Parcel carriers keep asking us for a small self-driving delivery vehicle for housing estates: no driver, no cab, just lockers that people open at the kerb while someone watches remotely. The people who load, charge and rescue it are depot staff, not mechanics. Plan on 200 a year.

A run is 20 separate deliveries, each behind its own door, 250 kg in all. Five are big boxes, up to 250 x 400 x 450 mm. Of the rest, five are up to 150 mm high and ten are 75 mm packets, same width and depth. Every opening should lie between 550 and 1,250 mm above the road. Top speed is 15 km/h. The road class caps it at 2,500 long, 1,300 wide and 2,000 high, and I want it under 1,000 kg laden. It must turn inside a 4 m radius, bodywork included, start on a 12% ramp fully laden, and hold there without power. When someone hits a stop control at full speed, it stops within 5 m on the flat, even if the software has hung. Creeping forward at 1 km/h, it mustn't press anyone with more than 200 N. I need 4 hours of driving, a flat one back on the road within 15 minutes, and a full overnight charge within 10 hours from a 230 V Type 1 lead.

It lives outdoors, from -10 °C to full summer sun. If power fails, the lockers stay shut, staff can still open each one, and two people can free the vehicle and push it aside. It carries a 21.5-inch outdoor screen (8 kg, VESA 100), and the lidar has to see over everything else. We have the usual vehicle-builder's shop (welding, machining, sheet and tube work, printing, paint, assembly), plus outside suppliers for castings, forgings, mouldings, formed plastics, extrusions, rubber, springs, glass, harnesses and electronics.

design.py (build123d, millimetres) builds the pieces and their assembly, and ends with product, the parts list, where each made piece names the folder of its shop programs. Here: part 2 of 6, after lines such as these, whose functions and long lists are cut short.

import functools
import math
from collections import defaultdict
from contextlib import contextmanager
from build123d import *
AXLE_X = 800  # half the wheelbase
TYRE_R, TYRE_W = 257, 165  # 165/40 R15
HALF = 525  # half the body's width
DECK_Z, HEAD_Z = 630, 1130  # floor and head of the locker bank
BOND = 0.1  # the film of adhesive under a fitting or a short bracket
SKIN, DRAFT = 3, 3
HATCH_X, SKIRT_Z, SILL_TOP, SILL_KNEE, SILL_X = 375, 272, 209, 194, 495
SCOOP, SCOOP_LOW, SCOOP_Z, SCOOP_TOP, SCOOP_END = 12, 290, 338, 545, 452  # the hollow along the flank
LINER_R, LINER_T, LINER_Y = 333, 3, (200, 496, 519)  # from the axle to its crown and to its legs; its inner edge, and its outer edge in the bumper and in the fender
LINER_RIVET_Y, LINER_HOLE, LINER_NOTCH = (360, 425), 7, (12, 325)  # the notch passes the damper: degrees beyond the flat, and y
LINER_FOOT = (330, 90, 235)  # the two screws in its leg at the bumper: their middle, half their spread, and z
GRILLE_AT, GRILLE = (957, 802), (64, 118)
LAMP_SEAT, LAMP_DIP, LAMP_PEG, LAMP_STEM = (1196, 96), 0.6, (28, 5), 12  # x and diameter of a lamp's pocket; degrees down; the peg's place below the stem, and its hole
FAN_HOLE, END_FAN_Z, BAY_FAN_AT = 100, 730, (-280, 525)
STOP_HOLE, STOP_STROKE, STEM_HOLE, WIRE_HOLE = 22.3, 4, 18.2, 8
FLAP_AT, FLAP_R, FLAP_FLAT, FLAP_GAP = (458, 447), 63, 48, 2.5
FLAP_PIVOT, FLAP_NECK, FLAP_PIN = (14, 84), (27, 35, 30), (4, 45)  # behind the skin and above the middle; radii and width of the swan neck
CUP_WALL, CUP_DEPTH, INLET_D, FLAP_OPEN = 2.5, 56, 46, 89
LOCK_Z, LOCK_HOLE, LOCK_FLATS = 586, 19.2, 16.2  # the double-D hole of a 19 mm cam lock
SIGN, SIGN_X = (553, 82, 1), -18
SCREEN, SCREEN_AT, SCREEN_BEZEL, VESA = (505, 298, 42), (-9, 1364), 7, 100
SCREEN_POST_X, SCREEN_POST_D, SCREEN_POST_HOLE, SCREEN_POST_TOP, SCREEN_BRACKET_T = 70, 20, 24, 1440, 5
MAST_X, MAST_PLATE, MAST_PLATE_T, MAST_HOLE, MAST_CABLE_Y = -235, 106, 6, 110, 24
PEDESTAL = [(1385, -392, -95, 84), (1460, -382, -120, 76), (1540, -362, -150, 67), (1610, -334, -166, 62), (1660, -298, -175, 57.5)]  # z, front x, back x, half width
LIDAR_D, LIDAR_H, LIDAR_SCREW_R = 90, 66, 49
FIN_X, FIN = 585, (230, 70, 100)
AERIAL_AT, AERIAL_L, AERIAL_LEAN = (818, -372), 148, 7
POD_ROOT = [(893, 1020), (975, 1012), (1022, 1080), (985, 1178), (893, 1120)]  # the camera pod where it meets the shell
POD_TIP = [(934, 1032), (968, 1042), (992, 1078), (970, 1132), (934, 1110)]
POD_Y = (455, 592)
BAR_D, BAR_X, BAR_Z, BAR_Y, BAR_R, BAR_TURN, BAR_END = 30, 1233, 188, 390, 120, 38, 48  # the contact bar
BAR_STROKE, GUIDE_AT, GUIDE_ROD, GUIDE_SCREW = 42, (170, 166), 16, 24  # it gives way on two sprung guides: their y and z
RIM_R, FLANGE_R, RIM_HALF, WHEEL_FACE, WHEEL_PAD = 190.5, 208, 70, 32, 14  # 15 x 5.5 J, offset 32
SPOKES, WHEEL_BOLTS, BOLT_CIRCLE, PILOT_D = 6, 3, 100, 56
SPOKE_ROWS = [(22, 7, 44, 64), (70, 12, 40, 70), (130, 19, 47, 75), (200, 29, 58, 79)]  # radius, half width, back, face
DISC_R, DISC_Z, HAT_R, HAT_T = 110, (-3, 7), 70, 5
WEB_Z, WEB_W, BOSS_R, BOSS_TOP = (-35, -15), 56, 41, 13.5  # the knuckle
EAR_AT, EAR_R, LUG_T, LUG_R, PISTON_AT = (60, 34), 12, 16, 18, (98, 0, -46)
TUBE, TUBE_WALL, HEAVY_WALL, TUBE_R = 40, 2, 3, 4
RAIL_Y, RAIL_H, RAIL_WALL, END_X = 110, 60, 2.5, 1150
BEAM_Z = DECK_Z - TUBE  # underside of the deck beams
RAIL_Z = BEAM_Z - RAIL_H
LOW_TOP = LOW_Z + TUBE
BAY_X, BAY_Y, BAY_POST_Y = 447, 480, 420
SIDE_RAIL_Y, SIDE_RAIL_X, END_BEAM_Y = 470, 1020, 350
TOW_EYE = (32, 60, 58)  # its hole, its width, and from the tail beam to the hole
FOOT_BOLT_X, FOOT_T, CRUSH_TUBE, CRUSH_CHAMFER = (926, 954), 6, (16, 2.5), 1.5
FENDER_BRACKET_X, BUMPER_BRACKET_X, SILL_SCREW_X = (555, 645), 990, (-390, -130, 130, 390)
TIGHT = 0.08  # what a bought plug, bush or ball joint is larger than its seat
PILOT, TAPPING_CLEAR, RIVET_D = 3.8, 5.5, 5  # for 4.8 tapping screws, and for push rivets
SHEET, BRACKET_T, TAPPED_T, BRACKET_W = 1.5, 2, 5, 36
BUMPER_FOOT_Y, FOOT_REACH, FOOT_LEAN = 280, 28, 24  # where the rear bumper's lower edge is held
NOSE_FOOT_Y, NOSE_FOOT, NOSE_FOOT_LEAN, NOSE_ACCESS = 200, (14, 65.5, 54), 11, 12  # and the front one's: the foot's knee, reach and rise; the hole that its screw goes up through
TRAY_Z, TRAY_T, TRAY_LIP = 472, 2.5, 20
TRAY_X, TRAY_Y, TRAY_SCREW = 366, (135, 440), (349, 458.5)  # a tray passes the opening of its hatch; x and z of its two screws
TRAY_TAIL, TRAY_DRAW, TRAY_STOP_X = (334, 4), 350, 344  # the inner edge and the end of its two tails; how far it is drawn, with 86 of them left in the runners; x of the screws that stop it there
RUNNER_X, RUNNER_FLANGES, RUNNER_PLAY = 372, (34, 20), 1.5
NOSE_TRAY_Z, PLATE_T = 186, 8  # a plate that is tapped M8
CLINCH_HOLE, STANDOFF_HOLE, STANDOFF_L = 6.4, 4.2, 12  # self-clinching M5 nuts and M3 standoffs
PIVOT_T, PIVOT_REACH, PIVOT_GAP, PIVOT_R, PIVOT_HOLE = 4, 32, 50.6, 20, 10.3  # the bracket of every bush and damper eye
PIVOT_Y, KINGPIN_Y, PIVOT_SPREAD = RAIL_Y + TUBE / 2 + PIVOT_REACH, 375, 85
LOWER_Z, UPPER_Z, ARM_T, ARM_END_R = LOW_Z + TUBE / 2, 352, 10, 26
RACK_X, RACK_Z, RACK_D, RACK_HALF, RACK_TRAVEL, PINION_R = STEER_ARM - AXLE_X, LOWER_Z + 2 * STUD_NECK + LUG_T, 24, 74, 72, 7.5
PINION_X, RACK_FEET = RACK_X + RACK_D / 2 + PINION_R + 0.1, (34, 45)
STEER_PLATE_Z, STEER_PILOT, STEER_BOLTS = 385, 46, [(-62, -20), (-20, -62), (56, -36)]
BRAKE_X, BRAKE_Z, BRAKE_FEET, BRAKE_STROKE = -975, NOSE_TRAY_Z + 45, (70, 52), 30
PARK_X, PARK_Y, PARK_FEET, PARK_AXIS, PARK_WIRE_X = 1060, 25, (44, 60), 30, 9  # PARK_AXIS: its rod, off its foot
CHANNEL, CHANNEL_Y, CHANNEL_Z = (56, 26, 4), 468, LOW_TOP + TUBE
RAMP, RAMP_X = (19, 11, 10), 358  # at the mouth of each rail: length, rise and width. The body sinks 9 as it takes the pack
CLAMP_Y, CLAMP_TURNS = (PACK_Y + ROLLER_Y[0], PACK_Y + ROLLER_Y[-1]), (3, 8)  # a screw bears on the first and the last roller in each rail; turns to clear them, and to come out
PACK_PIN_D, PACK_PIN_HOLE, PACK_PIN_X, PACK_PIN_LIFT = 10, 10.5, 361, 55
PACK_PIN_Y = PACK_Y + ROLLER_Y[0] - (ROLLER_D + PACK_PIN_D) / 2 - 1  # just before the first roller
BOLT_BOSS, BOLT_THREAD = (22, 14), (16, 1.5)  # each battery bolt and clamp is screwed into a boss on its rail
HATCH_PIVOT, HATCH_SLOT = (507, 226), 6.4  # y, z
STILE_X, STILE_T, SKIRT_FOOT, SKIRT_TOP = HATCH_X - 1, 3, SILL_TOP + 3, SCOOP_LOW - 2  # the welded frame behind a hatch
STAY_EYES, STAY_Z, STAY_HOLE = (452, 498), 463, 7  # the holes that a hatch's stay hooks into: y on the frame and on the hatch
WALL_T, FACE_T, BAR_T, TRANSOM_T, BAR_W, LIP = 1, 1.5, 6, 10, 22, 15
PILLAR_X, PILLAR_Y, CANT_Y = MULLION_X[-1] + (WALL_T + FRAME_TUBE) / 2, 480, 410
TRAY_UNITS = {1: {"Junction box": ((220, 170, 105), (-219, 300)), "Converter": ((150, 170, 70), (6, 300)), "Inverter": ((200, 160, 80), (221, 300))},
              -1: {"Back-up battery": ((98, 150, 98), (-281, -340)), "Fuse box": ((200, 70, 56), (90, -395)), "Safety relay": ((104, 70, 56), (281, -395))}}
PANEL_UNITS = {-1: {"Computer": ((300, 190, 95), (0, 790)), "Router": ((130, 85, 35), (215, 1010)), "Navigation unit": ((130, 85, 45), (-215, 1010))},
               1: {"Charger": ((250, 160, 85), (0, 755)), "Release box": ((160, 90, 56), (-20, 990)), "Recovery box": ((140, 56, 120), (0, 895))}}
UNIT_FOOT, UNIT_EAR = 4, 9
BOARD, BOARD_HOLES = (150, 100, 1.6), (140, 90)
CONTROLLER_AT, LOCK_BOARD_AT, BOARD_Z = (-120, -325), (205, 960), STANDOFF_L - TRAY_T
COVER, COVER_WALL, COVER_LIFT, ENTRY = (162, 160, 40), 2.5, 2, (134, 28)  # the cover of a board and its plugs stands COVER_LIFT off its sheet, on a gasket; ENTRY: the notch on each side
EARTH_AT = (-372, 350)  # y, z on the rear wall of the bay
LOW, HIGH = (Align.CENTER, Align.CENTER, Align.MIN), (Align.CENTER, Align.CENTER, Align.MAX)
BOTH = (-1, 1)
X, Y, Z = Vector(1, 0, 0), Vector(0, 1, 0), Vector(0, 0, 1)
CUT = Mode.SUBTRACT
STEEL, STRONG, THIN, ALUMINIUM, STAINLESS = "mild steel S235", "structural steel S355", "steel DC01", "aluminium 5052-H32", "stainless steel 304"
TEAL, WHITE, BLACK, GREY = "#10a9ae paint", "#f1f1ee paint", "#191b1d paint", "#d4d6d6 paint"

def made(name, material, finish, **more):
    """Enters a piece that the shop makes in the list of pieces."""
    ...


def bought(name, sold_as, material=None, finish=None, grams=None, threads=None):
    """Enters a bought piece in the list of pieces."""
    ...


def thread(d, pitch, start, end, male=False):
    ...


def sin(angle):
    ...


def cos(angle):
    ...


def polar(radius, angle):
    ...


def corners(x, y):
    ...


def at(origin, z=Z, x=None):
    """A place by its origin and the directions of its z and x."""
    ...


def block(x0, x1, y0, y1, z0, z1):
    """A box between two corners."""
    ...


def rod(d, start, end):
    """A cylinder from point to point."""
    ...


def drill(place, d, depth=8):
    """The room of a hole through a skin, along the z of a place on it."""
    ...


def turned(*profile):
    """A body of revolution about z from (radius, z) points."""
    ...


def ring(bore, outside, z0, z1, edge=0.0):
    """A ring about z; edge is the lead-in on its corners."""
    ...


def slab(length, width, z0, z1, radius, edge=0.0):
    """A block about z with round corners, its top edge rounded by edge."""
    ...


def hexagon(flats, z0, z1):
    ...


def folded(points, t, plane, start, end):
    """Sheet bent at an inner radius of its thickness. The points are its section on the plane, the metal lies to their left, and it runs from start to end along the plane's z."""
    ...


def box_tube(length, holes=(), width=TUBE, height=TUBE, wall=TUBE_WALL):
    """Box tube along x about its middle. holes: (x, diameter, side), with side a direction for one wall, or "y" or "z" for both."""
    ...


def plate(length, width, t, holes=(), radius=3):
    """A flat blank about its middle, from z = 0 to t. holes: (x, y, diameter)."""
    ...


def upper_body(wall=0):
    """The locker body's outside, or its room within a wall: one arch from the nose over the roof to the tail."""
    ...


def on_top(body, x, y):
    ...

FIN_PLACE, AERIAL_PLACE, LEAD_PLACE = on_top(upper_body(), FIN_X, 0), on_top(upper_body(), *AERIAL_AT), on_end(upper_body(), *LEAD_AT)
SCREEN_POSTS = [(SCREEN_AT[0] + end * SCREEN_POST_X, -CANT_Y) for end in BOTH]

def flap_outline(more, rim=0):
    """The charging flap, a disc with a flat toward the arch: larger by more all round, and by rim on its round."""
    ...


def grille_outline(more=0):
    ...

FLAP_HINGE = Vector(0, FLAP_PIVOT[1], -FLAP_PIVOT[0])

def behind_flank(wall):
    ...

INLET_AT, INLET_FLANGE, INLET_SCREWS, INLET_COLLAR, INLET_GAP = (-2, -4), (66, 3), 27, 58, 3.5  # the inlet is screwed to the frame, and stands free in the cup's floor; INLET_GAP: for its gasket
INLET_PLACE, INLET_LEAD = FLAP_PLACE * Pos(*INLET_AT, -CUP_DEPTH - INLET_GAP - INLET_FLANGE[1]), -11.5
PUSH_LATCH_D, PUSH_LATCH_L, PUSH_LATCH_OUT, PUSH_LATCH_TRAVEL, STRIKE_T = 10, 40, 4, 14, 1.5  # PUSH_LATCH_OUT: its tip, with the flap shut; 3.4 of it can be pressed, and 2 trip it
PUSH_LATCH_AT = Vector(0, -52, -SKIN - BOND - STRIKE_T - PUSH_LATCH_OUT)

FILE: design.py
@made("Inlet cup", "PA12", "black plastic")
def make_inlet_cup():
    cheek, top = FLAP_NECK[2] / 2 + 0.4, FLAP_HINGE.Y + 9
    with BuildPart() as cup:
        extrude(flap_outline(FLAP_GAP + CUP_WALL), amount=-CUP_DEPTH)
        extrude(flap_outline(FLAP_GAP + CUP_WALL, 8), amount=-SCOOP - 2)
        add(block(-cheek - 6.6, cheek + 6.6, 0, top + CUP_WALL, -CUP_DEPTH, 0))
        extrude(flap_outline(FLAP_GAP), amount=CUP_WALL - CUP_DEPTH, mode=CUT)
        add(block(-cheek, cheek, 0, top, CUP_WALL - CUP_DEPTH, 0), mode=CUT)
        add(behind_flank(SKIN + BOND), mode=Mode.INTERSECT)
        add(block(-8, 8, -FLAP_R - FLAP_GAP - 1, PUSH_LATCH_AT.Y + 8, -CUP_DEPTH, PUSH_LATCH_AT.Z))  # the boss of the push latch
        add(rod(PUSH_LATCH_D, PUSH_LATCH_AT, PUSH_LATCH_AT - Z * CUP_DEPTH), mode=CUT)
        add([rod(5, (x, 3 - FLAP_R, -CUP_DEPTH / 2), (x, -2 * FLAP_R, -CUP_DEPTH / 2)) for x in (-16, 16)], mode=CUT)  # drains
        add(rod(FLAP_PIN[0] - 0.05, FLAP_HINGE - X * FLAP_R, FLAP_HINGE + X * FLAP_R), mode=CUT)
        add(rod(INLET_COLLAR, (*INLET_AT, -CUP_DEPTH), (*INLET_AT, CUP_WALL - CUP_DEPTH)), mode=CUT)
    return cup.part


@bought("Flap pin", "grooved pin 4 x 45, ISO 8740", "stainless steel 304", "stainless steel", 4.4)
def make_flap_pin():  # its grooves are left out
    r, half = FLAP_PIN[0] / 2, FLAP_PIN[1] / 2
    return turned((0, -half), (r - 0.4, -half), (r, 0.4 - half), (r, half - 0.4), (r - 0.4, half), (0, half))


PUSH_LATCH = "push-to-open latch with a magnet tip, 8 N, ribbed barrel 10 x 40, 14 mm travel, with strike"


@bought("Push latch barrel", PUSH_LATCH, "acetal (POM)", "grey plastic", 2.6)
def make_push_latch_barrel():  # the ribs that grip its hole are left out
    r, end = (PUSH_LATCH_D + TIGHT) / 2, -PUSH_LATCH_L
    return turned((0, end), (r - 0.8, end), (r, end + 0.8), (r, 0), (6.25, 0), (6.25, 0.6), (3.35, 0.6), (3.35, end + 2), (0, end + 2))


@bought("Push latch plunger", PUSH_LATCH, "acetal (POM)", "white plastic", 2.1)
def make_push_latch_plunger():
    return rod(6.5, Z * PUSH_LATCH_OUT, Z * (PUSH_LATCH_OUT - 2 * PUSH_LATCH_TRAVEL))


@bought("Push latch strike", PUSH_LATCH, "steel", "zinc steel", 1.9)
def make_push_latch_strike():
    return ring(3.2, 15, PUSH_LATCH_OUT, PUSH_LATCH_OUT + STRIKE_T)


@bought("Charging inlet", "Type 1 charging inlet, IEC 62196-2 (SAE J1772), 250 V 16 A, with pilot and proximity contacts, flange for four M5 screws, IP67", "PA6", "dark grey plastic", 180)
def make_charging_inlet():
    (flange, t), floor, mouth = INLET_FLANGE, 13, 43
    with BuildPart() as inlet:
        add(plate(flange, flange, t, [(x, y, 5.5) for x, y in corners(INLET_SCREWS, INLET_SCREWS)], 6))
        add(turned((0, -18), (INLET_D / 2, -18), (INLET_D / 2, 0), (24.5, 0), (24.5, mouth), (22.1, mouth), (22.1, floor), (0, floor)))
        add(block(-5, 5, 24, 28, mouth - 10, mouth - 2))  # the lug that the plug latches on
        for x, y, d, length in [(-7.85, 6.8, 3.6, 22), (7.85, 6.8, 3.6, 22), (0, -10.6, 2.8, 27), (-10.65, -5.6, 1.5, 17), (10.65, -5.6, 1.5, 22)]:  # mains, earth, pilot and proximity
            with Locations((x, y, floor)):
                Cylinder(d / 2, length, align=LOW)
    return inlet.part


@bought("Inlet gasket", "self-adhesive ring of closed-cell EPDM foam 50 x 66 x 5", "foam", "black rubber", 1)
def make_inlet_gasket():
    return ring(50, INLET_FLANGE[0], 0, 5)  # drawn at its free height


@made("Inlet bracket", STEEL, BLACK)
def make_inlet_bracket():
    """A channel that is welded on a bay post. It takes the 37 N m of a trip on the cable with 45 MPa."""
    half, high, foot = INLET_FLANGE[0] / 2 + 2, INLET_SCREWS + 15, INLET_PLACE.position.Y + BAY_POST_Y + TUBE / 2
    with BuildPart() as bracket:
        add(folded([(high, foot), (high, 0), (-high, 0), (-high, foot)], PIVOT_T, Plane.YZ, -half, half))
        Cylinder(INLET_D / 2 + 0.3, PIVOT_T, align=HIGH, mode=CUT)
        with Locations(*corners(INLET_SCREWS, INLET_SCREWS)):
            Cylinder(2.5, PIVOT_T, align=HIGH, mode=CUT)
    return bracket.part


# ---- Roof furniture
def pedestal_body(wall):
    with BuildPart() as body:
        for z, front, back, half in PEDESTAL:
            with BuildSketch(Plane.XY.offset(z)):
                with Locations(((front + back) / 2, 0)):
                    Ellipse((back - front) / 2 - wall, half - wall)
        loft()
    return body.part


LIDAR_Z = PEDESTAL[-1][0]
MAST_TOP = LIDAR_Z - SKIN
LIDAR_SCREWS = [polar(LIDAR_SCREW_R, 45 + 90 * k) for k in range(4)]


def pedestal_room():
    """What the core of its mould leaves free: its inside, and the holes in its top."""
    with BuildPart() as room:
        add(pedestal_body(SKIN) & block(-AXLE_X, 0, -HALF, HALF, 0, MAST_TOP))
        fillet(room.faces().filter_by(GeomType.PLANE).sort_by(Axis.Z)[-1].edges(), 1)
        with Locations((MAST_X, 0, LIDAR_Z)):
            with Locations(*LIDAR_SCREWS):
                Cylinder(2.25, SKIN, align=HIGH)
            with Locations((0, MAST_CABLE_Y)):
                Cylinder(8, SKIN, align=HIGH)
    return room.part


@made("Lidar pedestal", "ASA", "white plastic")
def make_lidar_pedestal():
    """A cover over the mast, gripped between the lidar and the mast's plate, and sealed to the roof all round."""
    with BuildPart() as pedestal:
        add(pedestal_body(0))
        add(pedestal_room(), mode=CUT)
        add(upper_body(-BOND), mode=CUT)
    return pedestal.part


@bought("Lidar", "lidar, 32 lines, 360 degrees, 12 V 14 W, Ethernet, with a gasket in its foot", "aluminium", "#17191c plastic", 900)
def make_lidar():
    r = LIDAR_D / 2
    with BuildPart() as lidar:
        add(turned((0, 0), (55, 0), (55, 4), (r - 3, 4), (r - 3, 14), (r, 18), (r, LIDAR_H - 12), (r - 2, LIDAR_H - 8), (0, LIDAR_H - 8)))
        with Locations(*LIDAR_SCREWS):
            Cylinder(2.25, 4, align=LOW, mode=CUT)
    return lidar.part


@bought("Lidar cap", "lidar, 32 lines, 360 degrees, 12 V 14 W, Ethernet, with a gasket in its foot", "aluminium", "aluminium", 100)
def make_lidar_cap():
    return turned((0, LIDAR_H - 8), (LIDAR_D / 2 - 4, LIDAR_H - 8), (LIDAR_D / 2 - 7, LIDAR_H - 2), (LIDAR_D / 2 - 18, LIDAR_H + 2), (0, LIDAR_H + 3))


MONITOR = "outdoor touch monitor 21.5 inch, 12 V 35 W, IP65, VESA 100"


@bought("Screen case", MONITOR, "aluminium", WHITE, 6000, [thread(4, 0.7, (x, y, 0), (x, y, 10)) for x, y in corners(VESA / 2, VESA / 2)])
def make_screen_case():
    length, height, depth = SCREEN
    with BuildPart() as case:
        add(slab(length, height, 0, depth, 16, 2))
        add(slab(length - 2 * SCREEN_BEZEL + 2.4, height - 2 * SCREEN_BEZEL + 2.4, depth - 4, depth, 11), mode=CUT)
        with Locations(*corners(VESA / 2, VESA / 2)):
            Cylinder(2, 10, align=LOW, mode=CUT)
    return case.part


PICTURE, PICTURE_X = (436, 254), -16


@bought("Screen glass", MONITOR, "glass", "#0b0d12 plastic", 900)
def make_screen_glass():
    length, height, depth = SCREEN
    with BuildPart() as glass:
        add(slab(length - 2 * SCREEN_BEZEL, height - 2 * SCREEN_BEZEL, depth - 4, depth - 0.5, 10))
        with Locations((PICTURE_X, 0, depth)):
            Box(PICTURE[0] + 2.4, PICTURE[1] + 2.4, 4, mode=CUT)
        with Locations((length / 2 - 24, 0, depth)):
            Cylinder(4, 3, mode=CUT)  # the eye of its camera
    return glass.part


@bought("Screen panel", MONITOR, "glass", "#66788c plastic", 1100)
def make_screen_panel():
    return Pos(PICTURE_X, 0) * plate(*PICTURE, 1, radius=0)


SCREEN_Y = HALF - 1  # the screen's back


@made("Screen bracket", STEEL, BLACK)
def make_screen_bracket():
    t, low = SCREEN_BRACKET_T, SCREEN_AT[1] - VESA / 2 - 12
    with BuildPart() as bracket:
        add(folded([(20 - CANT_Y, SCREEN_POST_TOP + t), (-SCREEN_Y, SCREEN_POST_TOP + t), (-SCREEN_Y, low)], t, Plane.YZ, -SCREEN_POST_X - 18, SCREEN_POST_X + 18))
        add([rod(9, (end * SCREEN_POST_X, -CANT_Y, low), (end * SCREEN_POST_X, -CANT_Y, 2 * HEAD_Z)) for end in BOTH], mode=CUT)
        add([rod(4.5, (x, -2 * HALF, SCREEN_AT[1] + z), (x, 0, SCREEN_AT[1] + z)) for x, z in corners(VESA / 2, VESA / 2)], mode=CUT)
        add(rod(20, (0, -2 * HALF, SCREEN_AT[1] + 25), (0, 0, SCREEN_AT[1] + 25)), mode=CUT)
    return bracket.part


BOOT_PLACES = [on_top(upper_body(), x, y) for x, y in SCREEN_POSTS]


@bought("Post boot", "self-adhesive EPDM flashing collar 44 for a post of 20", "rubber EPDM", "black rubber", 6)
def make_post_boot():
    plumb = (BOOT_PLACES[0].inverse() * Pos(BOOT_PLACES[0].position + Z)).position
    with BuildPart() as boot:
        add(turned((0, -0.3), (22, -0.3), (22, 2), (17, 4), (17, 7), (0, 7)))
        add(rod(SCREEN_POST_D - 1.2, plumb * -30, plumb * 30), mode=CUT)  # it is stretched over the post
    return boot.part


@bought("Lead grommet", "sealing grommet with a coned lip, for an 8 mm hole in a 3 mm panel and a 4 mm cable", "rubber EPDM", "black rubber", 0.4)
def make_lead_grommet():
    r, under = WIRE_HOLE / 2, -SKIN - 3 * BOND
    return turned((2.05, 3), (3.5, 3), (r + 2, 1), (r + 2, 0), (r, 0), (r, under), (r + 0.7, under), (r - 1, under - 2.5), (2.05, under - 2.5))


@made("Sign plate", "acrylic", "#f6dc10 plastic")
def make_sign_plate():
    return plate(*SIGN, radius=1)


@bought("Fin aerial", "shark-fin aerial for satellite navigation and LTE, stud mount", "ASA", "black plastic", 220)
def make_fin_aerial():
    length, width, height = FIN
    with BuildPart() as fin:
        for z, front, back, half in [(0, -0.78, 0.2, 0.5), (0.2, -0.72, 0.18, 0.38), (0.45, -0.5, 0.14, 0.2), (0.75, -0.22, 0.09, 0.12), (1, -0.06, 0.04, 0.05)]:
            with BuildSketch(Plane.XY.offset(z * height)):
                with Locations(((front + back) / 2 * length, 0)):
                    Ellipse((back - front) / 2 * length, half * width)
        loft()
        Cylinder(9, 14, align=HIGH)
    return fin.part


@bought("Rod aerial", "rod aerial for the remote control, stud mount, with a swivel foot", "TPE", "black plastic", 70)
def make_rod_aerial():
    way = (AERIAL_PLACE.inverse() * Pos(AERIAL_PLACE.position + Vector(sin(AERIAL_LEAN), 0, cos(AERIAL_LEAN)))).position
    with BuildPart() as aerial:
        add(turned((0, -10), (9, -10), (9, 0), (14, 0), (14, 4), (10, 9), (0, 9)))
        add(at((0, 0, 9), way) * turned((0, -3), (7, -3), (7, 16), (5, 20), (4.5, AERIAL_L - 2), (3, AERIAL_L), (0, AERIAL_L)))
    return aerial.part


def pod_body(wall=0):
    """The left camera pod's outside, or its room."""
    def outline(points, y, more):
        wire = Wire.make_polygon([(x, -y, z) for x, z in points])
        return wire.offset_2d(more, Kind.INTERSECTION) if more else wire
    with BuildPart() as body:
        add(Solid.make_loft([outline(POD_ROOT, POD_Y[0] - wall, 2 - 1.1 * wall), outline(POD_ROOT, HALF - 8, -1.1 * wall), outline(POD_TIP, POD_Y[1] - wall, -0.7 * wall)], ruled=True))
        fillet(body.edges().group_by(Axis.Y)[0], 4 - 0.8 * wall)
    return body.part


def pod(side):
    """The camera pod on the rear shell; its camera looks forward along the flank."""
    with BuildPart() as body:
        add(pod_body())
        add(pod_body(SKIN), mode=CUT)
        add(upper_body(-BOND), mode=CUT)
        add(drill(POD_WINDOW, STEM_HOLE, 6), mode=CUT)
        if side > 0:
            mirror(about=Plane.XZ, mode=Mode.REPLACE)
    return body.part


POD_SLOPE = Vector(POD_TIP[0][0] - POD_ROOT[0][0], HALF - 8 - POD_Y[1])
POD_WINDOW = at(Vector(POD_ROOT[0][0], 8 - HALF, POD_TIP[2][1] - 4) + POD_SLOPE * 0.54, POD_SLOPE.cross(Z), POD_SLOPE)


@made("Left pod", "ASA", TEAL)
def make_left_pod():
    return pod(-1)


@made("Right pod", "ASA", TEAL)
def make_right_pod():
    return pod(1)


# ---- Fittings that sit in a hole of a skin, their seat at z = 0
def fitting(head, behind=16):
    """A head from (radius, z) points, on the stem that all small fittings have."""
    return turned((0, -behind), (8.5, -behind), (9, 0.5 - behind), (9, 0), *head)


GLAND = "cable gland M18 x 1.5 with lock nut, for 8 mm cable, IP68"


@bought("Gland nut", GLAND, "PA6", "black plastic", 2, [thread(18, 1.5, (0, 0, 0), (0, 0, 5))])
def make_gland_nut():
    return ring(18, 23, 0, 5)


@bought("Cable gland", GLAND, "PA6", "black plastic", 10, [thread(18, 1.5, (0, 0, -9.5), (0, 0, -0.5), male=True)])
def make_cable_gland():
    with BuildPart() as gland:
        add(fitting([(12, 0), (12, 3), (9, 3), (9, 14), (6, 18), (0, 18)], 10))
        Cylinder(4.05, 40, mode=CUT)
    return gland.part


@bought("Camera", "wide-angle camera, 2 megapixel, IP67, 12 V 2 W, stem 18", "aluminium", "black plastic", 40)
def make_camera():
    return fitting([(13, 0), (13, 3), (11, 5), (7, 5), (6, 3.5), (3.5, 5), (0, 5.5)])


@bought("Pod camera", "wide-angle camera with a square bezel, IP67, 12 V 2 W, stem 18", "aluminium", "#10201f plastic", 50)
def make_pod_camera():
    with BuildPart() as camera:
        add(slab(42, 52, 0, 2, 4, 1))
        add(fitting([(9, 3), (6, 3), (3.5, 4.5), (0, 5)]))
    return camera.part


@bought("Sonar", "ultrasonic parking sensor, 12 V, stem 18", "PBT", WHITE, 25)
def make_sonar():
    return fitting([(15, 0), (14, 2.5), (10, 4), (8.5, 4), (8.5, 3), (7.5, 3), (7.5, 4), (0, 4)])


@bought("Marker lamp", "amber side marker, LED 12 V 1 W, stem 18", "PC", "#f09a10 plastic", 15)
def make_marker_lamp():
    return fitting([(12, 0), (12, 5), (10, 9), (6, 12), (0, 13)])


@bought("Marker grommet", "amber side marker, LED 12 V 1 W, stem 18", "rubber EPDM", "black rubber", 5)
def make_marker_grommet():
    return turned((12, 0), (18, 0), (17, 3), (12, 5))


def lamp():
    """A peg under its stem keeps it upright in its pocket."""
    with BuildPart() as body:
        add(fitting([(42, 0), (42, 7), (38, 10), (35, 10), (24, 13), (0, 15)], LAMP_STEM))
        with Locations((0, -LAMP_PEG[0])):
            Cylinder(LAMP_PEG[1] / 2 - 0.1, 6, align=HIGH)
    return body.part


@bought("Head lamp", "round LED head lamp, dipped beam with aiming screws for 3 degrees each way, with indicator, 12 V 15 W, stem 18 and peg", "PC", "#e6ebf0 plastic", 180)
def make_head_lamp():
    return lamp()


@bought("Tail lamp", "round LED tail, stop and indicator lamp, 12 V 5 W, stem 18 and peg", "PC", "#b81418 plastic", 140)
def make_tail_lamp():
    return lamp()


FAN_DEPTH = 36


@bought("Vent fan", "round vent fan for a 100 mm hole, 12 V 4 W, 90 m3/h, IP55, with thermostat and rain louvres", "ASA", "black plastic", 210)
def make_vent_fan():
    r = FAN_HOLE / 2 - 0.1
    with BuildPart() as louvres:
        with BuildSketch(Plane.YZ):
            with GridLocations(12, 1, 8, 1):
                Polygon((5, -2), (-6, 8), (-8, 8), (3, -2), align=None)
        extrude(amount=r, both=True)
        Cylinder(r - 1, 20, mode=Mode.INTERSECT)
    with BuildPart() as fan:
        add(turned((r - 2.5, -FAN_DEPTH), (r - 0.5, -FAN_DEPTH), (r, 0.5 - FAN_DEPTH), (r, 0), (r + 10, 0), (r + 10, 2), (r + 2, 9), (r - 2.5, 9)))
        add(louvres.part)
        with Locations((0, 0, -FAN_DEPTH)):
            Cylinder(18, 24, align=LOW)
            with PolarLocations(0, 2, angular_range=180):
                Box(2 * r - 3, 4, 3, align=LOW)
            with PolarLocations(30, 7), Locations((0, 0, 14)):
                Box(28, 22, 1.5, rotation=(40, 0, 0))
    return fan.part


@bought("Corner camera", "teardrop blind-spot camera, IP67, 12 V 2 W, stem 18", "ASA", WHITE, 45)
def make_corner_camera():
    with BuildPart() as camera:
        for z, length, height, x in [(0, 42, 16, -8), (9, 34, 14, -2), (18, 20, 11, 4)]:
            with BuildSketch(Plane.XY.offset(z)):
                with Locations((x, 0)):
                    Ellipse(length, height)
        loft()
        add(fitting([(0, 0)], 14))
        with Locations((8, 0, 18)):
            Cylinder(6, 10, mode=CUT)
    return camera.part


@bought("Corner camera lens", "teardrop blind-spot camera, IP67, 12 V 2 W, stem 18", "glass", "black plastic", 5)
def make_corner_camera_lens():
    return turned((0, 0), (6, 0), (6, 4.5), (3.5, 6), (0, 6.5))


@bought("Shoulder camera", "low wedge camera, IP67, 12 V 2 W, stem 18", "aluminium", "black plastic", 90)
def make_shoulder_camera():
    with BuildPart() as camera:
        with BuildSketch(Plane.XZ):
            Polygon((-36, 0), (34, 0), (28, 22), (8, 22), (-36, 7), align=None)
        extrude(amount=20, both=True)
        fillet(camera.edges().filter_by_position(Axis.Z, 1, 30), 3)
        add(rod(13, (24, 0, 11), (35, 0, 11)))
        add(fitting([(0, 0)]))
    return camera.part


@bought("Tail camera", "ball camera on a stalk, IP67, 12 V 2 W, stem 18", "ASA", WHITE, 50)
def make_tail_camera():
    with BuildPart() as camera:
        add(fitting([(13, 0), (12, 3), (4, 5), (4, 24), (0, 24)]))
        with Locations((0, 0, 30)):
            Sphere(10)
    return camera.part


STOP_BUTTON = "emergency stop button 22 mm, low guard, twist release, 2 NC"


@bought("Stop button body", STOP_BUTTON, "PA6", "white plastic", 45, [thread(22, 1.5, (0, 0, -13), (0, 0, -0.5), male=True)])
def make_stop_button_body():
    return turned((0, -42), (10.5, -42), (10.5, -14), (11, -13), (11, 0), (25, 0), (25, 8), (23, 10), (10.1, 10), (10.1, 1), (0, 1))


@bought("Stop button head", STOP_BUTTON, "PA6", "#d81e3c plastic", 8)
def make_stop_button_head():
    return turned((0, 1 + STOP_STROKE), (10, 1 + STOP_STROKE), (10, 16), (7, 18.5), (0, 19))


@bought("Stop button gasket", STOP_BUTTON, "rubber EPDM", "black rubber", 8)
def make_stop_button_gasket():
    return turned((25, 0), (31, 0), (30, 6), (25, 8))


@bought("Stop button nut", STOP_BUTTON, "PA6", "grey plastic", 4, [thread(22, 1.5, (0, 0, 0), (0, 0, 6))])
def make_stop_button_nut():
    return ring(22, 29, 0, 6)


@made("Grille", ALUMINIUM, WHITE)
def make_grille():
    pitch = 7
    with BuildPart() as grille:
        with BuildSketch():
            add(grille_outline())
            spots = [((i + j % 2 / 2) * pitch, j * 6) for i in range(-5, 5) for j in range(-9, 10)]
            with Locations(*[(x, y) for x, y in spots if math.hypot(x, max(abs(y) - (GRILLE[1] - GRILLE[0]) / 2, 0)) < GRILLE[0] / 2 - 6]):
                Circle(2.25, mode=CUT)
        extrude(amount=WALL_T)
    return grille.part


@bought("Loudspeaker", "oval outdoor loudspeaker 70 x 124, 8 ohm 10 W", "ABS", "black plastic", 260)
def make_loudspeaker():
    with BuildPart() as speaker:
        extrude(grille_outline(3), amount=-4)
        extrude(grille_outline(-7), amount=-22)
        Cylinder(20, 38, align=HIGH)
        extrude(grille_outline(-10), amount=-10, mode=CUT)
    return speaker.part


# ---- Contact bar
BAR_BEND = Vector(BAR_X - BAR_R + BAR_R * cos(BAR_TURN), BAR_Y + BAR_R * sin(BAR_TURN))
BAR_TIP = BAR_BEND + Vector(-sin(BAR_TURN), cos(BAR_TURN)) * BAR_END
BAR_WALL = 1.5


def bar_path():
    with BuildLine() as path:
        for side in BOTH:
            bend, tip = (BAR_BEND.X, side * BAR_BEND.Y), (BAR_TIP.X, side * BAR_TIP.Y)
            TangentArc((BAR_X, side * BAR_Y), bend, tangent=(0, side))
            Line(bend, tip)
        Line((BAR_X, -BAR_Y), (BAR_X, BAR_Y))
    return path.wire()


BAR_SECTION = Plane(BAR_TIP, x_dir=polar(1, BAR_TURN), z_dir=BAR_BEND - BAR_TIP)


@made("Contact bar", STAINLESS, "polished stainless steel")
def make_contact_bar():
    with BuildPart() as bar:
        with BuildSketch(BAR_SECTION):
            Circle(BAR_D / 2)
            Circle(BAR_D / 2 - BAR_WALL, mode=CUT)
        sweep(path=bar_path())
    return bar.part


@bought("Bar plug", "ribbed tube plug 30, domed", "HDPE", "grey plastic", 6)
def make_bar_plug():
    r = (BAR_D + TIGHT) / 2 - BAR_WALL
    return turned((0, -14), (r - 1, -14), (r, -12), (r, 0), (BAR_D / 2, 0), (BAR_D / 2 - 2, 4), (7, 7), (0, 8))


@bought("Contact strip", "pressure-sensitive safety edge, 1050 long, 2 NC, switches at 30 N, four-core lead", "rubber EPDM", "black rubber", 330)
def make_contact_strip():
    """It follows the bar round both bends, across the tracks of both wheels. It is the last guard, at a creep of 1 km/h: at speed, lidar and sonars stop the robot short.
    From that creep the laden robot runs on 46 mm, and strip and guides give 7 + 42."""
    with BuildPart() as strip:
        with BuildSketch(BAR_SECTION):
            with Locations((BAR_D / 2 + 1, 0)):
                Circle(8)
            Circle(BAR_D / 2 + BOND, mode=CUT)
        sweep(path=bar_path())
    return strip.part


STAY = (42, 40, 5)  # height, width, thickness
STAY_X = BAR_X - BAR_D / 2 - STAY[2]
GUIDE_X, GUIDE_FLANGE, GUIDE_BORE, GUIDE_COLLAR = END_X - TUBE / 2, 5, 56, (22, 6)
GUIDE_TIP = STAY_X - GUIDE_X


@made("Bar stay", STAINLESS, "stainless steel")
def make_bar_stay():
    """It is welded behind the bar, and screwed to a guide's rod below it."""
    with BuildPart() as stay:
        add(Pos(STAY[0] / 2 - 12, 0) * plate(*STAY))
        Cylinder(4.5, STAY[2], align=LOW, mode=CUT)
    return stay.part


BAR_GUIDE = "flanged spring guide: stainless rod 16 in two sealed ball bushings, stroke 42, 30 to 75 N"


@bought("Guide case", BAR_GUIDE, "aluminium", "aluminium", 250)
def make_guide_case():  # its spring and its balls are left out
    end = GUIDE_BORE + GUIDE_COLLAR[1] + BAR_STROKE
    with BuildPart() as case:
        add(Pos(0, 0, -GUIDE_FLANGE) * plate(2 * GUIDE_SCREW + 18, 2 * GUIDE_ROD, GUIDE_FLANGE, [(side * GUIDE_SCREW, 0, TAPPING_CLEAR) for side in BOTH], 6))
        Cylinder(GUIDE_ROD - 0.5, end + 14, align=HIGH)
        Cylinder(GUIDE_ROD / 2 + 0.03, GUIDE_BORE, align=HIGH, mode=CUT)
        add(rod(GUIDE_COLLAR[0] + 0.1, Z * -GUIDE_BORE, Z * -end), mode=CUT)
    return case.part


@bought("Guide rod", BAR_GUIDE, "stainless steel", "stainless steel", 250, [thread(8, 1.25, (0, 0, GUIDE_TIP), (0, 0, GUIDE_TIP - 16))])
def make_guide_rod():
    r, collar, tail = GUIDE_ROD / 2, GUIDE_COLLAR[0] / 2, -GUIDE_BORE - GUIDE_COLLAR[1]
    return turned((0, tail), (collar, tail), (collar, -GUIDE_BORE), (r, -GUIDE_BORE), (r, GUIDE_TIP - 1), (r - 1, GUIDE_TIP), (4, GUIDE_TIP), (4, GUIDE_TIP - 16), (0, GUIDE_TIP - 16))


# ======================================================================== Wheels and brakes: z runs outward along the axle, x to the rear

WHEEL_SET = "alloy wheel 15 x 5.5 J, 3 x 100, with tyre 165/40 R15"

@bought("Wheel", WHEEL_SET, "aluminium A356", "#3a3d42 paint", 6500)
def make_wheel():
    r, f, w, top = RIM_R, FLANGE_R, RIM_HALF, WHEEL_FACE + WHEEL_PAD
    with BuildPart() as spoke:
        for x, half, back, face in SPOKE_ROWS:
            with BuildSketch(Plane.YZ.offset(x)):
                Polygon((-0.7 * half, back), (0.7 * half, back), (half, face - 10), (0.45 * half, face), (-0.8 * half, face - 1), (-half, face - 5), align=None)
        loft(ruled=True)
        add(turned((0, 0), (r - 3, 0), (r - 3, w), (f - 6, w + 5), (f - 6, w + 12), (0, w + 12)), mode=Mode.INTERSECT)
    with BuildPart() as wheel:
        add(turned((f, w + 10), (f, w + 2), (r, w), (r, 48), (176, 38), (176, 5), (186, -10), (186, -44), (r, -48), (r, -w), (f, -w - 2), (f, -w - 10),
                   (198, -w - 10), (185, -w - 2), (181, -44), (181, -12), (171, 3), (171, 41), (185, 52), (187, w), (200, w + 10)))
        add(turned((0, WHEEL_FACE), (66, WHEEL_FACE), (66, top - 4), (62, top), (34, top), (31, 64), (27, 68), (0, 68)))
        with PolarLocations(0, SPOKES, 180 / SPOKES):
            add(spoke.part)
        with Locations((0, 0, WHEEL_FACE)):
            Cylinder(PILOT_D / 2 + 0.05, 16, align=LOW, mode=CUT)
            with PolarLocations(BOLT_CIRCLE / 2, WHEEL_BOLTS):
                Cylinder(6.5, WHEEL_PAD, align=LOW, mode=CUT)
        add(ring(42, 45, 66.5, 68), mode=CUT)  # the rim of the centre cap
        add(rod(10, (*polar(182, 180), 46), (*polar(158, 180), 68)))  # the valve
    return wheel.part


@bought("Tyre", WHEEL_SET, "rubber NR", "#262626 rubber", 6400)
def make_tyre():
    r, f, w, half = RIM_R, FLANGE_R, RIM_HALF, TYRE_W / 2
    with BuildPart() as tyre:
        with BuildSketch(Plane.XZ):
            with BuildLine():
                for side in BOTH:
                    Polyline((f + 4, side * (w - 8)), (r, side * (w - 14)), (r, side * w), (f, side * (w + 2)), (f + 2, side * (w + 9)))
                    ThreePointArc((f + 2, side * (w + 9)), (224, side * half), (242, side * (half - 4)))
                    ThreePointArc((242, side * (half - 4)), (253, side * (half - 13)), (TYRE_R, side * (half - 27)))
                    ThreePointArc((f + 4, side * (w - 8)), (232, side * (half - 10)), (TYRE_R - 13, side * (half - 30)))
                Line((TYRE_R, 27 - half), (TYRE_R, half - 27))
                Line((TYRE_R - 13, 30 - half), (TYRE_R - 13, half - 30))
            make_face()
            with Locations(*[(TYRE_R, z) for z in (-36, 0, 36)]):
                Rectangle(12, 7, mode=CUT)
        revolve(axis=Axis.Z)
        with PolarLocations(TYRE_R, 48):
            with Locations(*[(0, 0, side * (half - 14)) for side in BOTH]):
                Box(14, 5, 40, mode=CUT)  # sipes across the shoulders
    return tyre.part


@bought("Wheel bolt", "wheel bolt M12 x 1.5 x 32, domed, 17 across flats", "steel", "chrome", 57, [thread(12, 1.5, (0, 0, 0), (0, 0, -32), male=True)])
def make_wheel_bolt():
    with BuildPart() as bolt:
        add(turned((0, -32), (5, -32), (6, -31), (6, 0), (10.5, 0), (10.5, 3), (8, 3), (8, 15), (5, 19), (0, 20)))
        add(hexagon(17, 3, 15))
    return bolt.part


HUB_FACE = WHEEL_FACE - HAT_T


@bought("Brake disc", "brake disc 220 x 10, 3 x 100", "cast iron", "dark grey steel", 2700)
def make_brake_disc():
    with BuildPart() as disc:
        add(turned((HAT_R - 6, DISC_Z[0]), (DISC_R, DISC_Z[0]), (DISC_R, DISC_Z[1]), (HAT_R, DISC_Z[1]), (HAT_R, WHEEL_FACE - 1), (HAT_R - 1, WHEEL_FACE),
                   (PILOT_D / 2 + 0.05, WHEEL_FACE), (PILOT_D / 2 + 0.05, HUB_FACE + 1), (PILOT_D / 2 + 1, HUB_FACE), (HAT_R - 6, HUB_FACE)))
        with PolarLocations(BOLT_CIRCLE / 2, WHEEL_BOLTS):
            Cylinder(6.5, 2 * WHEEL_FACE, align=LOW, mode=CUT)
    return disc.part


@bought("Caliper", "floating brake caliper on a steel carrier, piston 34, with pads and parking lever, M10 x 1 union", "aluminium", "#d4141c paint", 1700,
        [thread(10, 1.5, (EAR_AT[0], y, WEB_Z[1]), (EAR_AT[0], y, DISC_Z[0] - 1)) for y in (-EAR_AT[1], EAR_AT[1])])
def make_caliper():
    with BuildPart() as caliper:
        with BuildSketch(Plane.XY.offset(WEB_Z[1])):
            Circle(DISC_R + 30)
            Circle(HAT_R + 14, mode=CUT)
            with Locations((DISC_R, 0)):
                Rectangle(DISC_R, 92, mode=Mode.INTERSECT)
        extrude(amount=43)
        fillet(caliper.edges().filter_by(Axis.Z).filter_by_position(Axis.X, 20, 200), 6)
        fillet(caliper.edges().group_by(Axis.Z)[-1], 3)
        with Locations((HAT_R + 22, 0, DISC_Z[1] + 6)):
            Cylinder(17, 20, align=LOW, mode=CUT)  # between its two fingers
        for side in BOTH:
            with BuildSketch(Plane.XY.offset(WEB_Z[1])):
                with Locations((EAR_AT[0] + 14, side * EAR_AT[1])):
                    SlotCenterToCenter(28, 20)
            extrude(amount=DISC_Z[0] - 1 - WEB_Z[1])
            add(rod(10, (EAR_AT[0], side * EAR_AT[1], WEB_Z[0]), (EAR_AT[0], side * EAR_AT[1], 0)), mode=CUT)
        add(rod(42, PISTON_AT, (*PISTON_AT[:2], DISC_Z[0] - 1)))  # the piston's housing
        add(rod(2 * DISC_R + 4, (0, 0, DISC_Z[0] - 0.3), (0, 0, DISC_Z[1] + 0.3)), mode=CUT)
    return caliper.part


# ======================================================================== Fasteners; those without a lock nut go in with thread lock, wheel bolts apart

def shank(d, length):
    return turned((0, -length), (0.4 * d, -length), (d / 2, 0.1 * d - length), (d / 2, 0), (0, 0))


def hex_bolt(d, length):
    with BuildPart() as bolt:
        add(hexagon(1.6 * d, 0, 0.64 * d))
        add(shank(d, length))
    return bolt.part


def socket_screw(d, length, head, socket, deep):
    with BuildPart() as screw:
        add(turned((0, 0), *head))
        add(hexagon(socket, head[-1][1] - deep, head[-1][1]), mode=CUT)
        add(shank(d, length))
    return screw.part


def cap_screw(d, length):
    r, socket = {5: (4.25, 4), 6: (5, 5), 8: (6.5, 6), 10: (8, 8)}[d]
    return socket_screw(d, length, [(r, 0), (r, 0.9 * d), (r - 0.1 * d, d), (0, d)], socket, 0.55 * d)


def button_screw(d, length):
    return socket_screw(d, length, [(0.95 * d, 0), (0.95 * d, 0.08 * d), (0.86 * d, 0.22 * d), (0.39 * d, 0.55 * d), (0, 0.55 * d)], 0.6 * d, 0.33 * d)


def pan_screw(d, length, r, high, point):
    with BuildPart() as screw:
        add(turned((0, -length), (0.5 if point > 1 else 0.39 * d, -length), (d / 2, point - length), (d / 2, 0), (r, 0), (r, 0.5 * high), (0.62 * r, high), (0, high)))
        with Locations((0, 0, high)), PolarLocations(0, 2, angular_range=180):
            Box(r, 0.18 * r, high, mode=CUT)
    return screw.part


def lock_nut(d):
    flats, high, whole = {10: (16, 8.4, 11.4), 12: (18, 10.8, 14.4)}[d]
    with BuildPart() as nut:
        add(hexagon(flats, 0, high))
        add(turned((0, high), (0.47 * flats, high), (0.4 * flats, whole), (0, whole)))
        Cylinder(d / 2, whole, align=LOW, mode=CUT)
    return nut.part


@bought("Bolt M10x80", "ISO4017 M10x80")
def make_bolt_m10x80():
    return hex_bolt(10, 80)


@bought("Bolt M10x60", "ISO4017 M10x60")
def make_bolt_m10x60():
    return hex_bolt(10, 60)


@bought("Bolt M10x20", "ISO4017 M10x20")
def make_bolt_m10x20():
    return hex_bolt(10, 20)


@bought("Screw M10x30", "ISO4762 M10x30")
def make_screw_m10x30():
    return cap_screw(10, 30)


@bought("Screw M8x25", "ISO4762 M8x25")
def make_screw_m8x25():
    return cap_screw(8, 25)


@bought("Screw M6x20", "ISO4762 M6x20")
def make_screw_m6x20():
    return cap_screw(6, 20)


@bought("Screw M8x16", "ISO4762 M8x16")
def make_screw_m8x16():
    return cap_screw(8, 16)


@bought("Screw M5x10", "ISO4762 M5x10")
def make_screw_m5x10():
    return cap_screw(5, 10)


@bought("Screw M5x12", "ISO4762 M5x12")
def make_screw_m5x12():
    return cap_screw(5, 12)


@bought("Button screw", "ISO7380 M5x12")
def make_button_screw():
    return button_screw(5, 12)


@bought("Screw M4x12", "ISO7380 M4x12")
def make_screw_m4x12():
    return button_screw(4, 12)


@bought("Screw M4x10", "ISO7380 M4x10")
def make_screw_m4x10():
    return button_screw(4, 10)


@bought("Screw M3x6", "ISO7045 M3x6")
def make_screw_m3x6():
    return pan_screw(3, 6, 2.8, 2.4, 0.36)


@bought("Tapping screw", "TAPPING 4.8x13")
def make_tapping_screw():
    return pan_screw(4.8, 13, 4.55, 3.98, 3.84)


@bought("Push rivet", "expanding push rivet 5 x 12, head 14, removable", "PA6", "black plastic", 0.6)
def make_push_rivet():  # the pin that locks its legs is left out
    r, grip = RIVET_D / 2 - 0.05, LINER_T + HEAVY_WALL + 0.2
    with BuildPart() as rivet:
        add(turned((0, -12), (r - 0.8, -12), (r + 0.45, -grip - 1), (r + 0.45, -grip), (r, -grip), (r, 0), (7, 0), (7, 1), (5, 2.5), (0, 2.5)))
        Box(2.4, 2 * RIVET_D, 12, align=HIGH, mode=CUT)
    return rivet.part


@bought("Clinch nut", "CLINCH M5")
def make_clinch_nut():
    return turned((2.5, -0.9), (CLINCH_HOLE / 2, -0.9), (CLINCH_HOLE / 2, 0), (4.35, 0), (4.35, 2), (2.5, 2))


@bought("Standoff", "STANDOFF M3x12")
def make_standoff():
    return ring(3, STANDOFF_HOLE, 0, STANDOFF_L)


@bought("Nut M10", "ISO7040 M10")
def make_nut_m10():
    return lock_nut(10)


@bought("Nut M12", "ISO7040 M12")
def make_nut_m12():
    return lock_nut(12)


# ======================================================================== The welded chassis

NOSE_Y = RAIL_Y - TUBE / 2  # half the room between the rails
BAY_IN, BAY_OUT = BAY_X - TUBE / 2, BAY_X + TUBE / 2
BEAM_Y = SIDE_RAIL_Y - TUBE / 2
LOWER_RAIL_L = END_X - TUBE / 2 - BAY_OUT


@made("Main rail", STEEL, BLACK)
def make_main_rail():
    return box_tube(2 * END_X + TUBE, height=RAIL_H, wall=RAIL_WALL)


@made("Deck beam", STEEL, BLACK)
def make_deck_beam():
    return box_tube(2 * BEAM_Y)


@made("Axle beam", STEEL, BLACK)
def make_axle_beam():
    return box_tube(2 * BEAM_Y, [(side * y, RIVET_D, -Z) for side in BOTH for y in LINER_RIVET_Y], wall=HEAVY_WALL)


@made("Side rail", STEEL, BLACK)
def make_side_rail():
    pilots = [(end * x, PILOT, -Z) for end in BOTH for x in (*FENDER_BRACKET_X, BUMPER_BRACKET_X)]
    seats, r = [end * x for end in BOTH for x in FOOT_BOLT_X], CRUSH_TUBE[0] / 2 + 0.1
    with BuildPart() as rail:
        add(box_tube(2 * SIDE_RAIL_X, pilots + [(x, 2 * r, "z") for x in seats]))
        with Locations(*[(x, 0, TUBE / 2) for x in seats]):
            Cone(r, r + CRUSH_CHAMFER, CRUSH_CHAMFER, align=HIGH, mode=CUT)  # for a weld that is dressed flush
    return rail.part


@made("Crush tube", STEEL, BLACK)
def make_crush_tube():
    """Welded through a side rail, so that a bolt of the locker body can't squeeze it."""
    d, wall = CRUSH_TUBE
    return ring(d - 2 * wall, d, 0, TUBE)


@made("Upper end beam", STEEL, BLACK)
def make_upper_end_beam():
    return box_tube(2 * END_BEAM_Y)


@made("Lower end beam", STEEL, BLACK)
def make_lower_end_beam():
    return box_tube(2 * END_BEAM_Y, [(side * BUMPER_FOOT_Y, PILOT, -Z) for side in BOTH])


@made("Nose beam", STEEL, BLACK)
def make_nose_beam():
    """The lower beam at the front. The rods of the contact bar pass through it, and their guides are screwed to its back."""
    y, z = GUIDE_AT[0], GUIDE_AT[1] - LOWER_Z
    with BuildPart() as beam:
        add(box_tube(2 * END_BEAM_Y, [(side * NOSE_FOOT_Y, d, way) for side in BOTH for d, way in ((5.5, Z), (NOSE_ACCESS, -Z))]))
        add([rod(GUIDE_ROD + 2, (side * y, -TUBE, z), (side * y, TUBE, z)) for side in BOTH], mode=CUT)
        add([rod(PILOT, (side * y + way * GUIDE_SCREW, -TUBE, z), (side * y + way * GUIDE_SCREW, 0, z)) for side in BOTH for way in BOTH], mode=CUT)
    return beam.part


@made("Tow eye", STRONG, BLACK)
def make_tow_eye():
    """About its eye. It lies under the tail beam and stands out under the bumper."""
    eye, width, reach = TOW_EYE
    with BuildPart() as tongue:
        with BuildSketch():
            Circle(width / 2)
            Rectangle(reach + TUBE / 2 - TUBE_R, width, align=(Align.MAX, Align.CENTER))
            Circle(eye / 2, mode=CUT)
        extrude(amount=FOOT_T)
    return tongue.part


@made("Liner bracket", STEEL, BLACK)
def make_liner_bracket():
    """An angle on a lower beam, which holds the leg of a liner at the bumper."""
    (_, spread, z), half = LINER_FOOT, LINER_FOOT[1] + 18
    with BuildPart() as bracket:
        add(folded([(0, z + 15 - LOW_TOP), (0, 0), (22, 0)], BRACKET_T, Plane.XZ, -half, half))
        add([rod(PILOT, (0, side * spread, z - LOW_TOP), (BRACKET_T, side * spread, z - LOW_TOP)) for side in BOTH], mode=CUT)
    return bracket.part


@made("Lower rail", STEEL, BLACK)
def make_lower_rail():
    return box_tube(LOWER_RAIL_L)


@made("Post", STEEL, BLACK)
def make_post():
    return box_tube(RAIL_Z - LOW_TOP)


@made("Bay post", STEEL, BLACK)
def make_bay_post():
    return box_tube(BEAM_Z - LOW_TOP, [(TYRE_R - (BEAM_Z + LOW_TOP) / 2, PILOT, Z)])


@made("Bay beam", STEEL, BLACK)
def make_bay_beam():
    return box_tube(2 * BAY_Y + TUBE, wall=HEAVY_WALL)


@made("Sill tube", STEEL, BLACK)
def make_sill_tube():
    return box_tube(2 * BAY_IN, [(x, PILOT, -Z) for x in SILL_SCREW_X])


PIN_ROOM = 14


@made("Bearer", STEEL, BLACK)
def make_bearer():
    return box_tube(2 * CHANNEL_Y, [(PACK_PIN_Y, PIN_ROOM, Z)])  # the hole clears the tip of a battery bolt


@made("Battery rail", STEEL, BLACK)
def make_battery_rail():
    """It is 4 higher inside than a roller. Its holes are the same from both ends, so that it serves at the front and at the rear."""
    high, wide, wall = CHANNEL
    with BuildPart() as rail:
        add(folded([(wide, high / 2), (0, high / 2), (0, -high / 2), (wide, -high / 2)], wall, Plane.XZ, -CHANNEL_Y, CHANNEL_Y))
        with Locations(*[(HATCH_X - PACK_PIN_X, side * PACK_PIN_Y) for side in BOTH]):
            Cylinder(PACK_PIN_HOLE / 2, high, mode=CUT)
        with Locations(*[(HATCH_X - PACK_PIN_X, side * y) for side in BOTH for y in CLAMP_Y]):
            Cylinder(PACK_PIN_HOLE / 2, high, align=LOW, mode=CUT)
    return rail.part


@made("Rail ramp", STEEL, BLACK)
def make_rail_ramp():
    """It stands on the sill tube, and leads the rollers up into a rail."""
    (length, rise, wide), top = RAMP, TUBE + CHANNEL[2]
    with BuildPart() as ramp:
        with BuildSketch():
            Polygon((0, 0), (length, 0), (length, top - rise), (0, top), align=None)
        extrude(amount=wide)
    return ramp.part


@made("Bolt boss", STEEL, BLACK, threads=[thread(*BOLT_THREAD, (0, 0, BOLT_BOSS[1]), (0, 0, 0))])
def make_bolt_boss():
    return ring(BOLT_THREAD[0], BOLT_BOSS[0], 0, BOLT_BOSS[1])


RAIL_STOP_W = CHANNEL[1] - CHANNEL[2] - 2


@made("Rail stop", STEEL, BLACK)
def make_rail_stop():
    """The pack's leading roller runs against it."""
    return plate(RAIL_STOP_W, CHANNEL[0] - 2 * CHANNEL[2], PLATE_T, radius=CHANNEL[2] + 1)


@made("Bay floor", STEEL, BLACK)
def make_bay_floor():
    return plate(2 * BAY_OUT - 12, 2 * BAY_Y - TUBE - 4, SHEET, [(x, y, 12) for x, y in corners(250, 300)])  # with drain holes


WINDOW_W, WINDOW_Z = 200, 466


@made("Bay wall", STEEL, BLACK)
def make_bay_wall():
    wide, high = 2 * BAY_POST_Y - TUBE, BEAM_Z - LOW_TOP
    with BuildPart() as wall:
        with BuildSketch():
            Rectangle(wide, high, align=(Align.CENTER, Align.MIN))
            with Locations((0, high)):
                Rectangle(2 * RAIL_Y + TUBE, 2 * RAIL_H, mode=CUT)  # the main rails
                RectangleRounded(WINDOW_W, 2 * (BEAM_Z - WINDOW_Z), 10, mode=CUT)  # the harness
            for (y, z), d in ((BAY_FAN_AT, FAN_HOLE), (EARTH_AT, CLINCH_HOLE)):
                with Locations((y, z - LOW_TOP)):
                    Circle(d / 2, mode=CUT)
        extrude(amount=SHEET)
    return wall.part


@bought("Edge trim", "self-adhesive rubber edge protector for 1.5 mm sheet, 180 long", "rubber EPDM", "black rubber", 12)
def make_edge_trim():
    with BuildPart() as trim:
        add(at((0, 0, SHEET / 2), X, Y) * Pos(-2.5, 0) * slab(11, SHEET + 5, 10 - WINDOW_W / 2, WINDOW_W / 2 - 10, 2))
        add(block(-WINDOW_W, WINDOW_W, -10, 0, 0, SHEET), mode=CUT)
    return trim.part


def unit_holes(size):
    """Where the four screws of an electrical unit are."""
    return corners(size[0] / 2 + UNIT_EAR, size[1] / 2 - 12)


def unit_nuts(units):
    return [(x + u, y + v) for size, (x, y) in units.values() for u, v in unit_holes(size)]


COVER_SCREWS, BOARD_SCREWS = corners(COVER[0] / 2 - 7, COVER[1] / 2 + 10), corners(BOARD_HOLES[0] / 2, BOARD_HOLES[1] / 2)


def around(boards, holes):
    return [(x + u, y + v) for x, y in boards for u, v in holes]


TRAY_BOARDS, PANEL_BOARDS = {-1: [CONTROLLER_AT], 1: []}, {-1: [], 1: [(side * LOCK_BOARD_AT[0], LOCK_BOARD_AT[1]) for side in BOTH]}
TRAY_NUTS, PANEL_NUTS = ({k: unit_nuts(units[k]) + around(boards[k], COVER_SCREWS) for k in BOTH} for units, boards in ((TRAY_UNITS, TRAY_BOARDS), (PANEL_UNITS, PANEL_BOARDS)))
TAIL_SCREWS = {side: [(end * TRAY_STOP_X, side * (TRAY_Y[1] - PLATE_T - TRAY_DRAW - 2.5)) for end in BOTH] for side in BOTH}


def tray(side):
    """A pan that slides out through its hatch with its units on it. Its outer lip is screwed to the stops, and its inner one passes between them.
    Its sides run on as tails, which carry it when its plugs are out in the open; a screw in each then meets a stop."""
    (inner, outer), relief, (tail, end_y) = (TRAY_Y[0], TRAY_Y[1] + TRAY_T), 3 * TRAY_T, TRAY_TAIL
    middle, short = (inner + outer) / 2, tail - 4
    with BuildPart() as pan:
        add(folded([(TRAY_X, -TRAY_LIP), (TRAY_X, 0), (-TRAY_X, 0), (-TRAY_X, -TRAY_LIP)], TRAY_T, Plane.XZ, relief - outer, -end_y))
        add(block(-tail, tail, 0, inner + relief, -TRAY_LIP, 0), mode=CUT)
        add(folded([(outer, -TRAY_LIP), (outer, 0), (middle, 0)], TRAY_T, Plane.YZ, relief - TRAY_X, TRAY_X - relief))
        add(folded([(middle, 0), (inner, 0), (inner, -TRAY_LIP)], TRAY_T, Plane.YZ, -short, short))
        add([rod(5.5, (end * TRAY_SCREW[0], middle, TRAY_SCREW[1] - TRAY_Z), (end * TRAY_SCREW[0], HALF, TRAY_SCREW[1] - TRAY_Z)) for end in BOTH], mode=CUT)
        if side < 0:
            mirror(about=Plane.XZ, mode=Mode.REPLACE)
        for holes, d in ((TRAY_NUTS[side] + TAIL_SCREWS[side], CLINCH_HOLE), (around(TRAY_BOARDS[side], BOARD_SCREWS), STANDOFF_HOLE)):
            for hole in holes:
                with Locations(hole):
                    Cylinder(d / 2, TRAY_T, align=HIGH, mode=CUT)
    return pan.part


@made("Power tray", STEEL, BLACK)
def make_power_tray():
    return tray(1)


@made("Control tray", STEEL, BLACK)
def make_control_tray():
    return tray(-1)


RUNNER_Z = (TRAY_Z - TRAY_LIP - TRAY_T, TRAY_Z + RUNNER_PLAY + TRAY_T)
TRAY_STOP = (2 * (TRAY_SCREW[0] - RUNNER_X + RUNNER_FLANGES[0]), 2 * (TRAY_SCREW[1] - TRAY_Z + TRAY_LIP))


@made("Tray runner", STEEL, BLACK)
def make_tray_runner():
    (low, top), (under, over) = RUNNER_Z, RUNNER_FLANGES
    with BuildPart() as runner:
        add(folded([(-under, low), (0, low), (0, top), (-over, top)], TRAY_T, Plane.XZ, -TRAY_Y[1], TRAY_Y[1]))
    return runner.part


@made("Runner stub", STEEL, BLACK)
def make_runner_stub():
    return box_tube(BAY_IN - RUNNER_X)


@made("Stay eye", STEEL, BLACK)
def make_stay_eye():
    """It stands on the outer face of a runner's stub."""
    reach = STAY_EYES[0] - BAY_POST_Y - TUBE / 2
    return plate(2 * reach, 2 * reach, STILE_T, [(0, 0, STAY_HOLE)], 1)


@made("Tray stop", STEEL, BLACK)
def make_tray_stop():
    return plate(*TRAY_STOP, PLATE_T, [(0, 0, 5)], 1)


NOSE_TRAY_X = (TUBE / 2 + 5 - END_X, RACK_X + 55)


@made("Nose tray", STEEL, BLACK)
def make_nose_tray():
    middle = sum(NOSE_TRAY_X) / 2
    holes = [(centre + x - middle, y, 8) for centre, feet in ((RACK_X, RACK_FEET), (BRAKE_X, BRAKE_FEET)) for x, y in corners(*feet)]
    return plate(NOSE_TRAY_X[1] - NOSE_TRAY_X[0], 2 * NOSE_Y, PLATE_T, holes)


STEER_PLATE_X = (-AXLE_X + PIVOT_SPREAD - TUBE / 2, PINION_X + 75)


@made("Steering plate", STEEL, BLACK)
def make_steering_plate():
    middle = sum(STEER_PLATE_X) / 2
    holes = [(PINION_X - middle, 0, STEER_PILOT)] + [(PINION_X + x - middle, y, 8) for x, y in STEER_BOLTS]
    access = [(RACK_X + x - middle, y, 18) for x, y in corners(*RACK_FEET)]  # for the driver, down to the steering gear's screws
    return plate(STEER_PLATE_X[1] - STEER_PLATE_X[0], 2 * NOSE_Y, PLATE_T, holes + access)


@made("Parking plate", STEEL, BLACK)
def make_parking_plate():
    return plate(2 * PARK_FEET[0] + 32, 2 * RAIL_Y + TUBE, PLATE_T, [(x, PARK_Y + y, 8) for x, y in corners(*PARK_FEET)])


ANCHOR_H, ANCHOR_Y = PARK_AXIS + 12, -RAIL_Y - TUBE / 2


@made("Cable anchor", STEEL, BLACK)
def make_cable_anchor():
    """The sheaths of both parking cables bear on it."""
    return plate(70, ANCHOR_H, PLATE_T, [(side * PARK_WIRE_X, ANCHOR_H / 2 - PARK_AXIS, 6.5) for side in BOTH], 2)


@made("Pivot bracket", STEEL, BLACK)
def make_pivot_bracket():
    """Its bolt runs along x, and its back lies toward -z."""
    x = PIVOT_GAP / 2 + PIVOT_T
    with BuildPart() as bracket:
        add(folded([(-x, PIVOT_R), (-x, -PIVOT_REACH), (x, -PIVOT_REACH), (x, PIVOT_R)], PIVOT_T, Plane.XZ, -PIVOT_R, PIVOT_R))
        with BuildSketch(Plane.YZ):
            Circle(PIVOT_R)
            Rectangle(2 * PIVOT_R, PIVOT_REACH, align=(Align.CENTER, Align.MAX))
            Circle(PIVOT_HOLE / 2, mode=CUT)
        extrude(amount=x, both=True, mode=Mode.INTERSECT)
    return bracket.part


@made("Hatch lug", STEEL, BLACK)
def make_hatch_lug():
    with BuildPart() as lug:  # about the hatch's pivot, x inward
        with BuildSketch():
            low = LOW_TOP - HATCH_PIVOT[1]
            Polygon((-9, low), (HATCH_PIVOT[0] - BAY_Y - 1, low), (HATCH_PIVOT[0] - BAY_Y - 1, 0), (9, 11), (-9, 11), align=None)
            Circle(4, mode=CUT)
        extrude(amount=PLATE_T)
    return lug.part


KEEPER_Y, KEEPER_Z, BUFFER_X = HALF - SKIN - 2.3, (LOCK_Z + 20, LOCK_Z + 41), 16  # the hatch squeezes the buffers from 3 to 2.3


@made("Hatch keeper", STEEL, BLACK)
def make_hatch_keeper():
    low, top = KEEPER_Z
    with BuildPart() as keeper:
        add(folded([(-SIDE_RAIL_Y - TUBE / 2, top), (-KEEPER_Y, top), (-KEEPER_Y, low)], BRACKET_T, Plane.YZ, -25, 25))
    return keeper.part
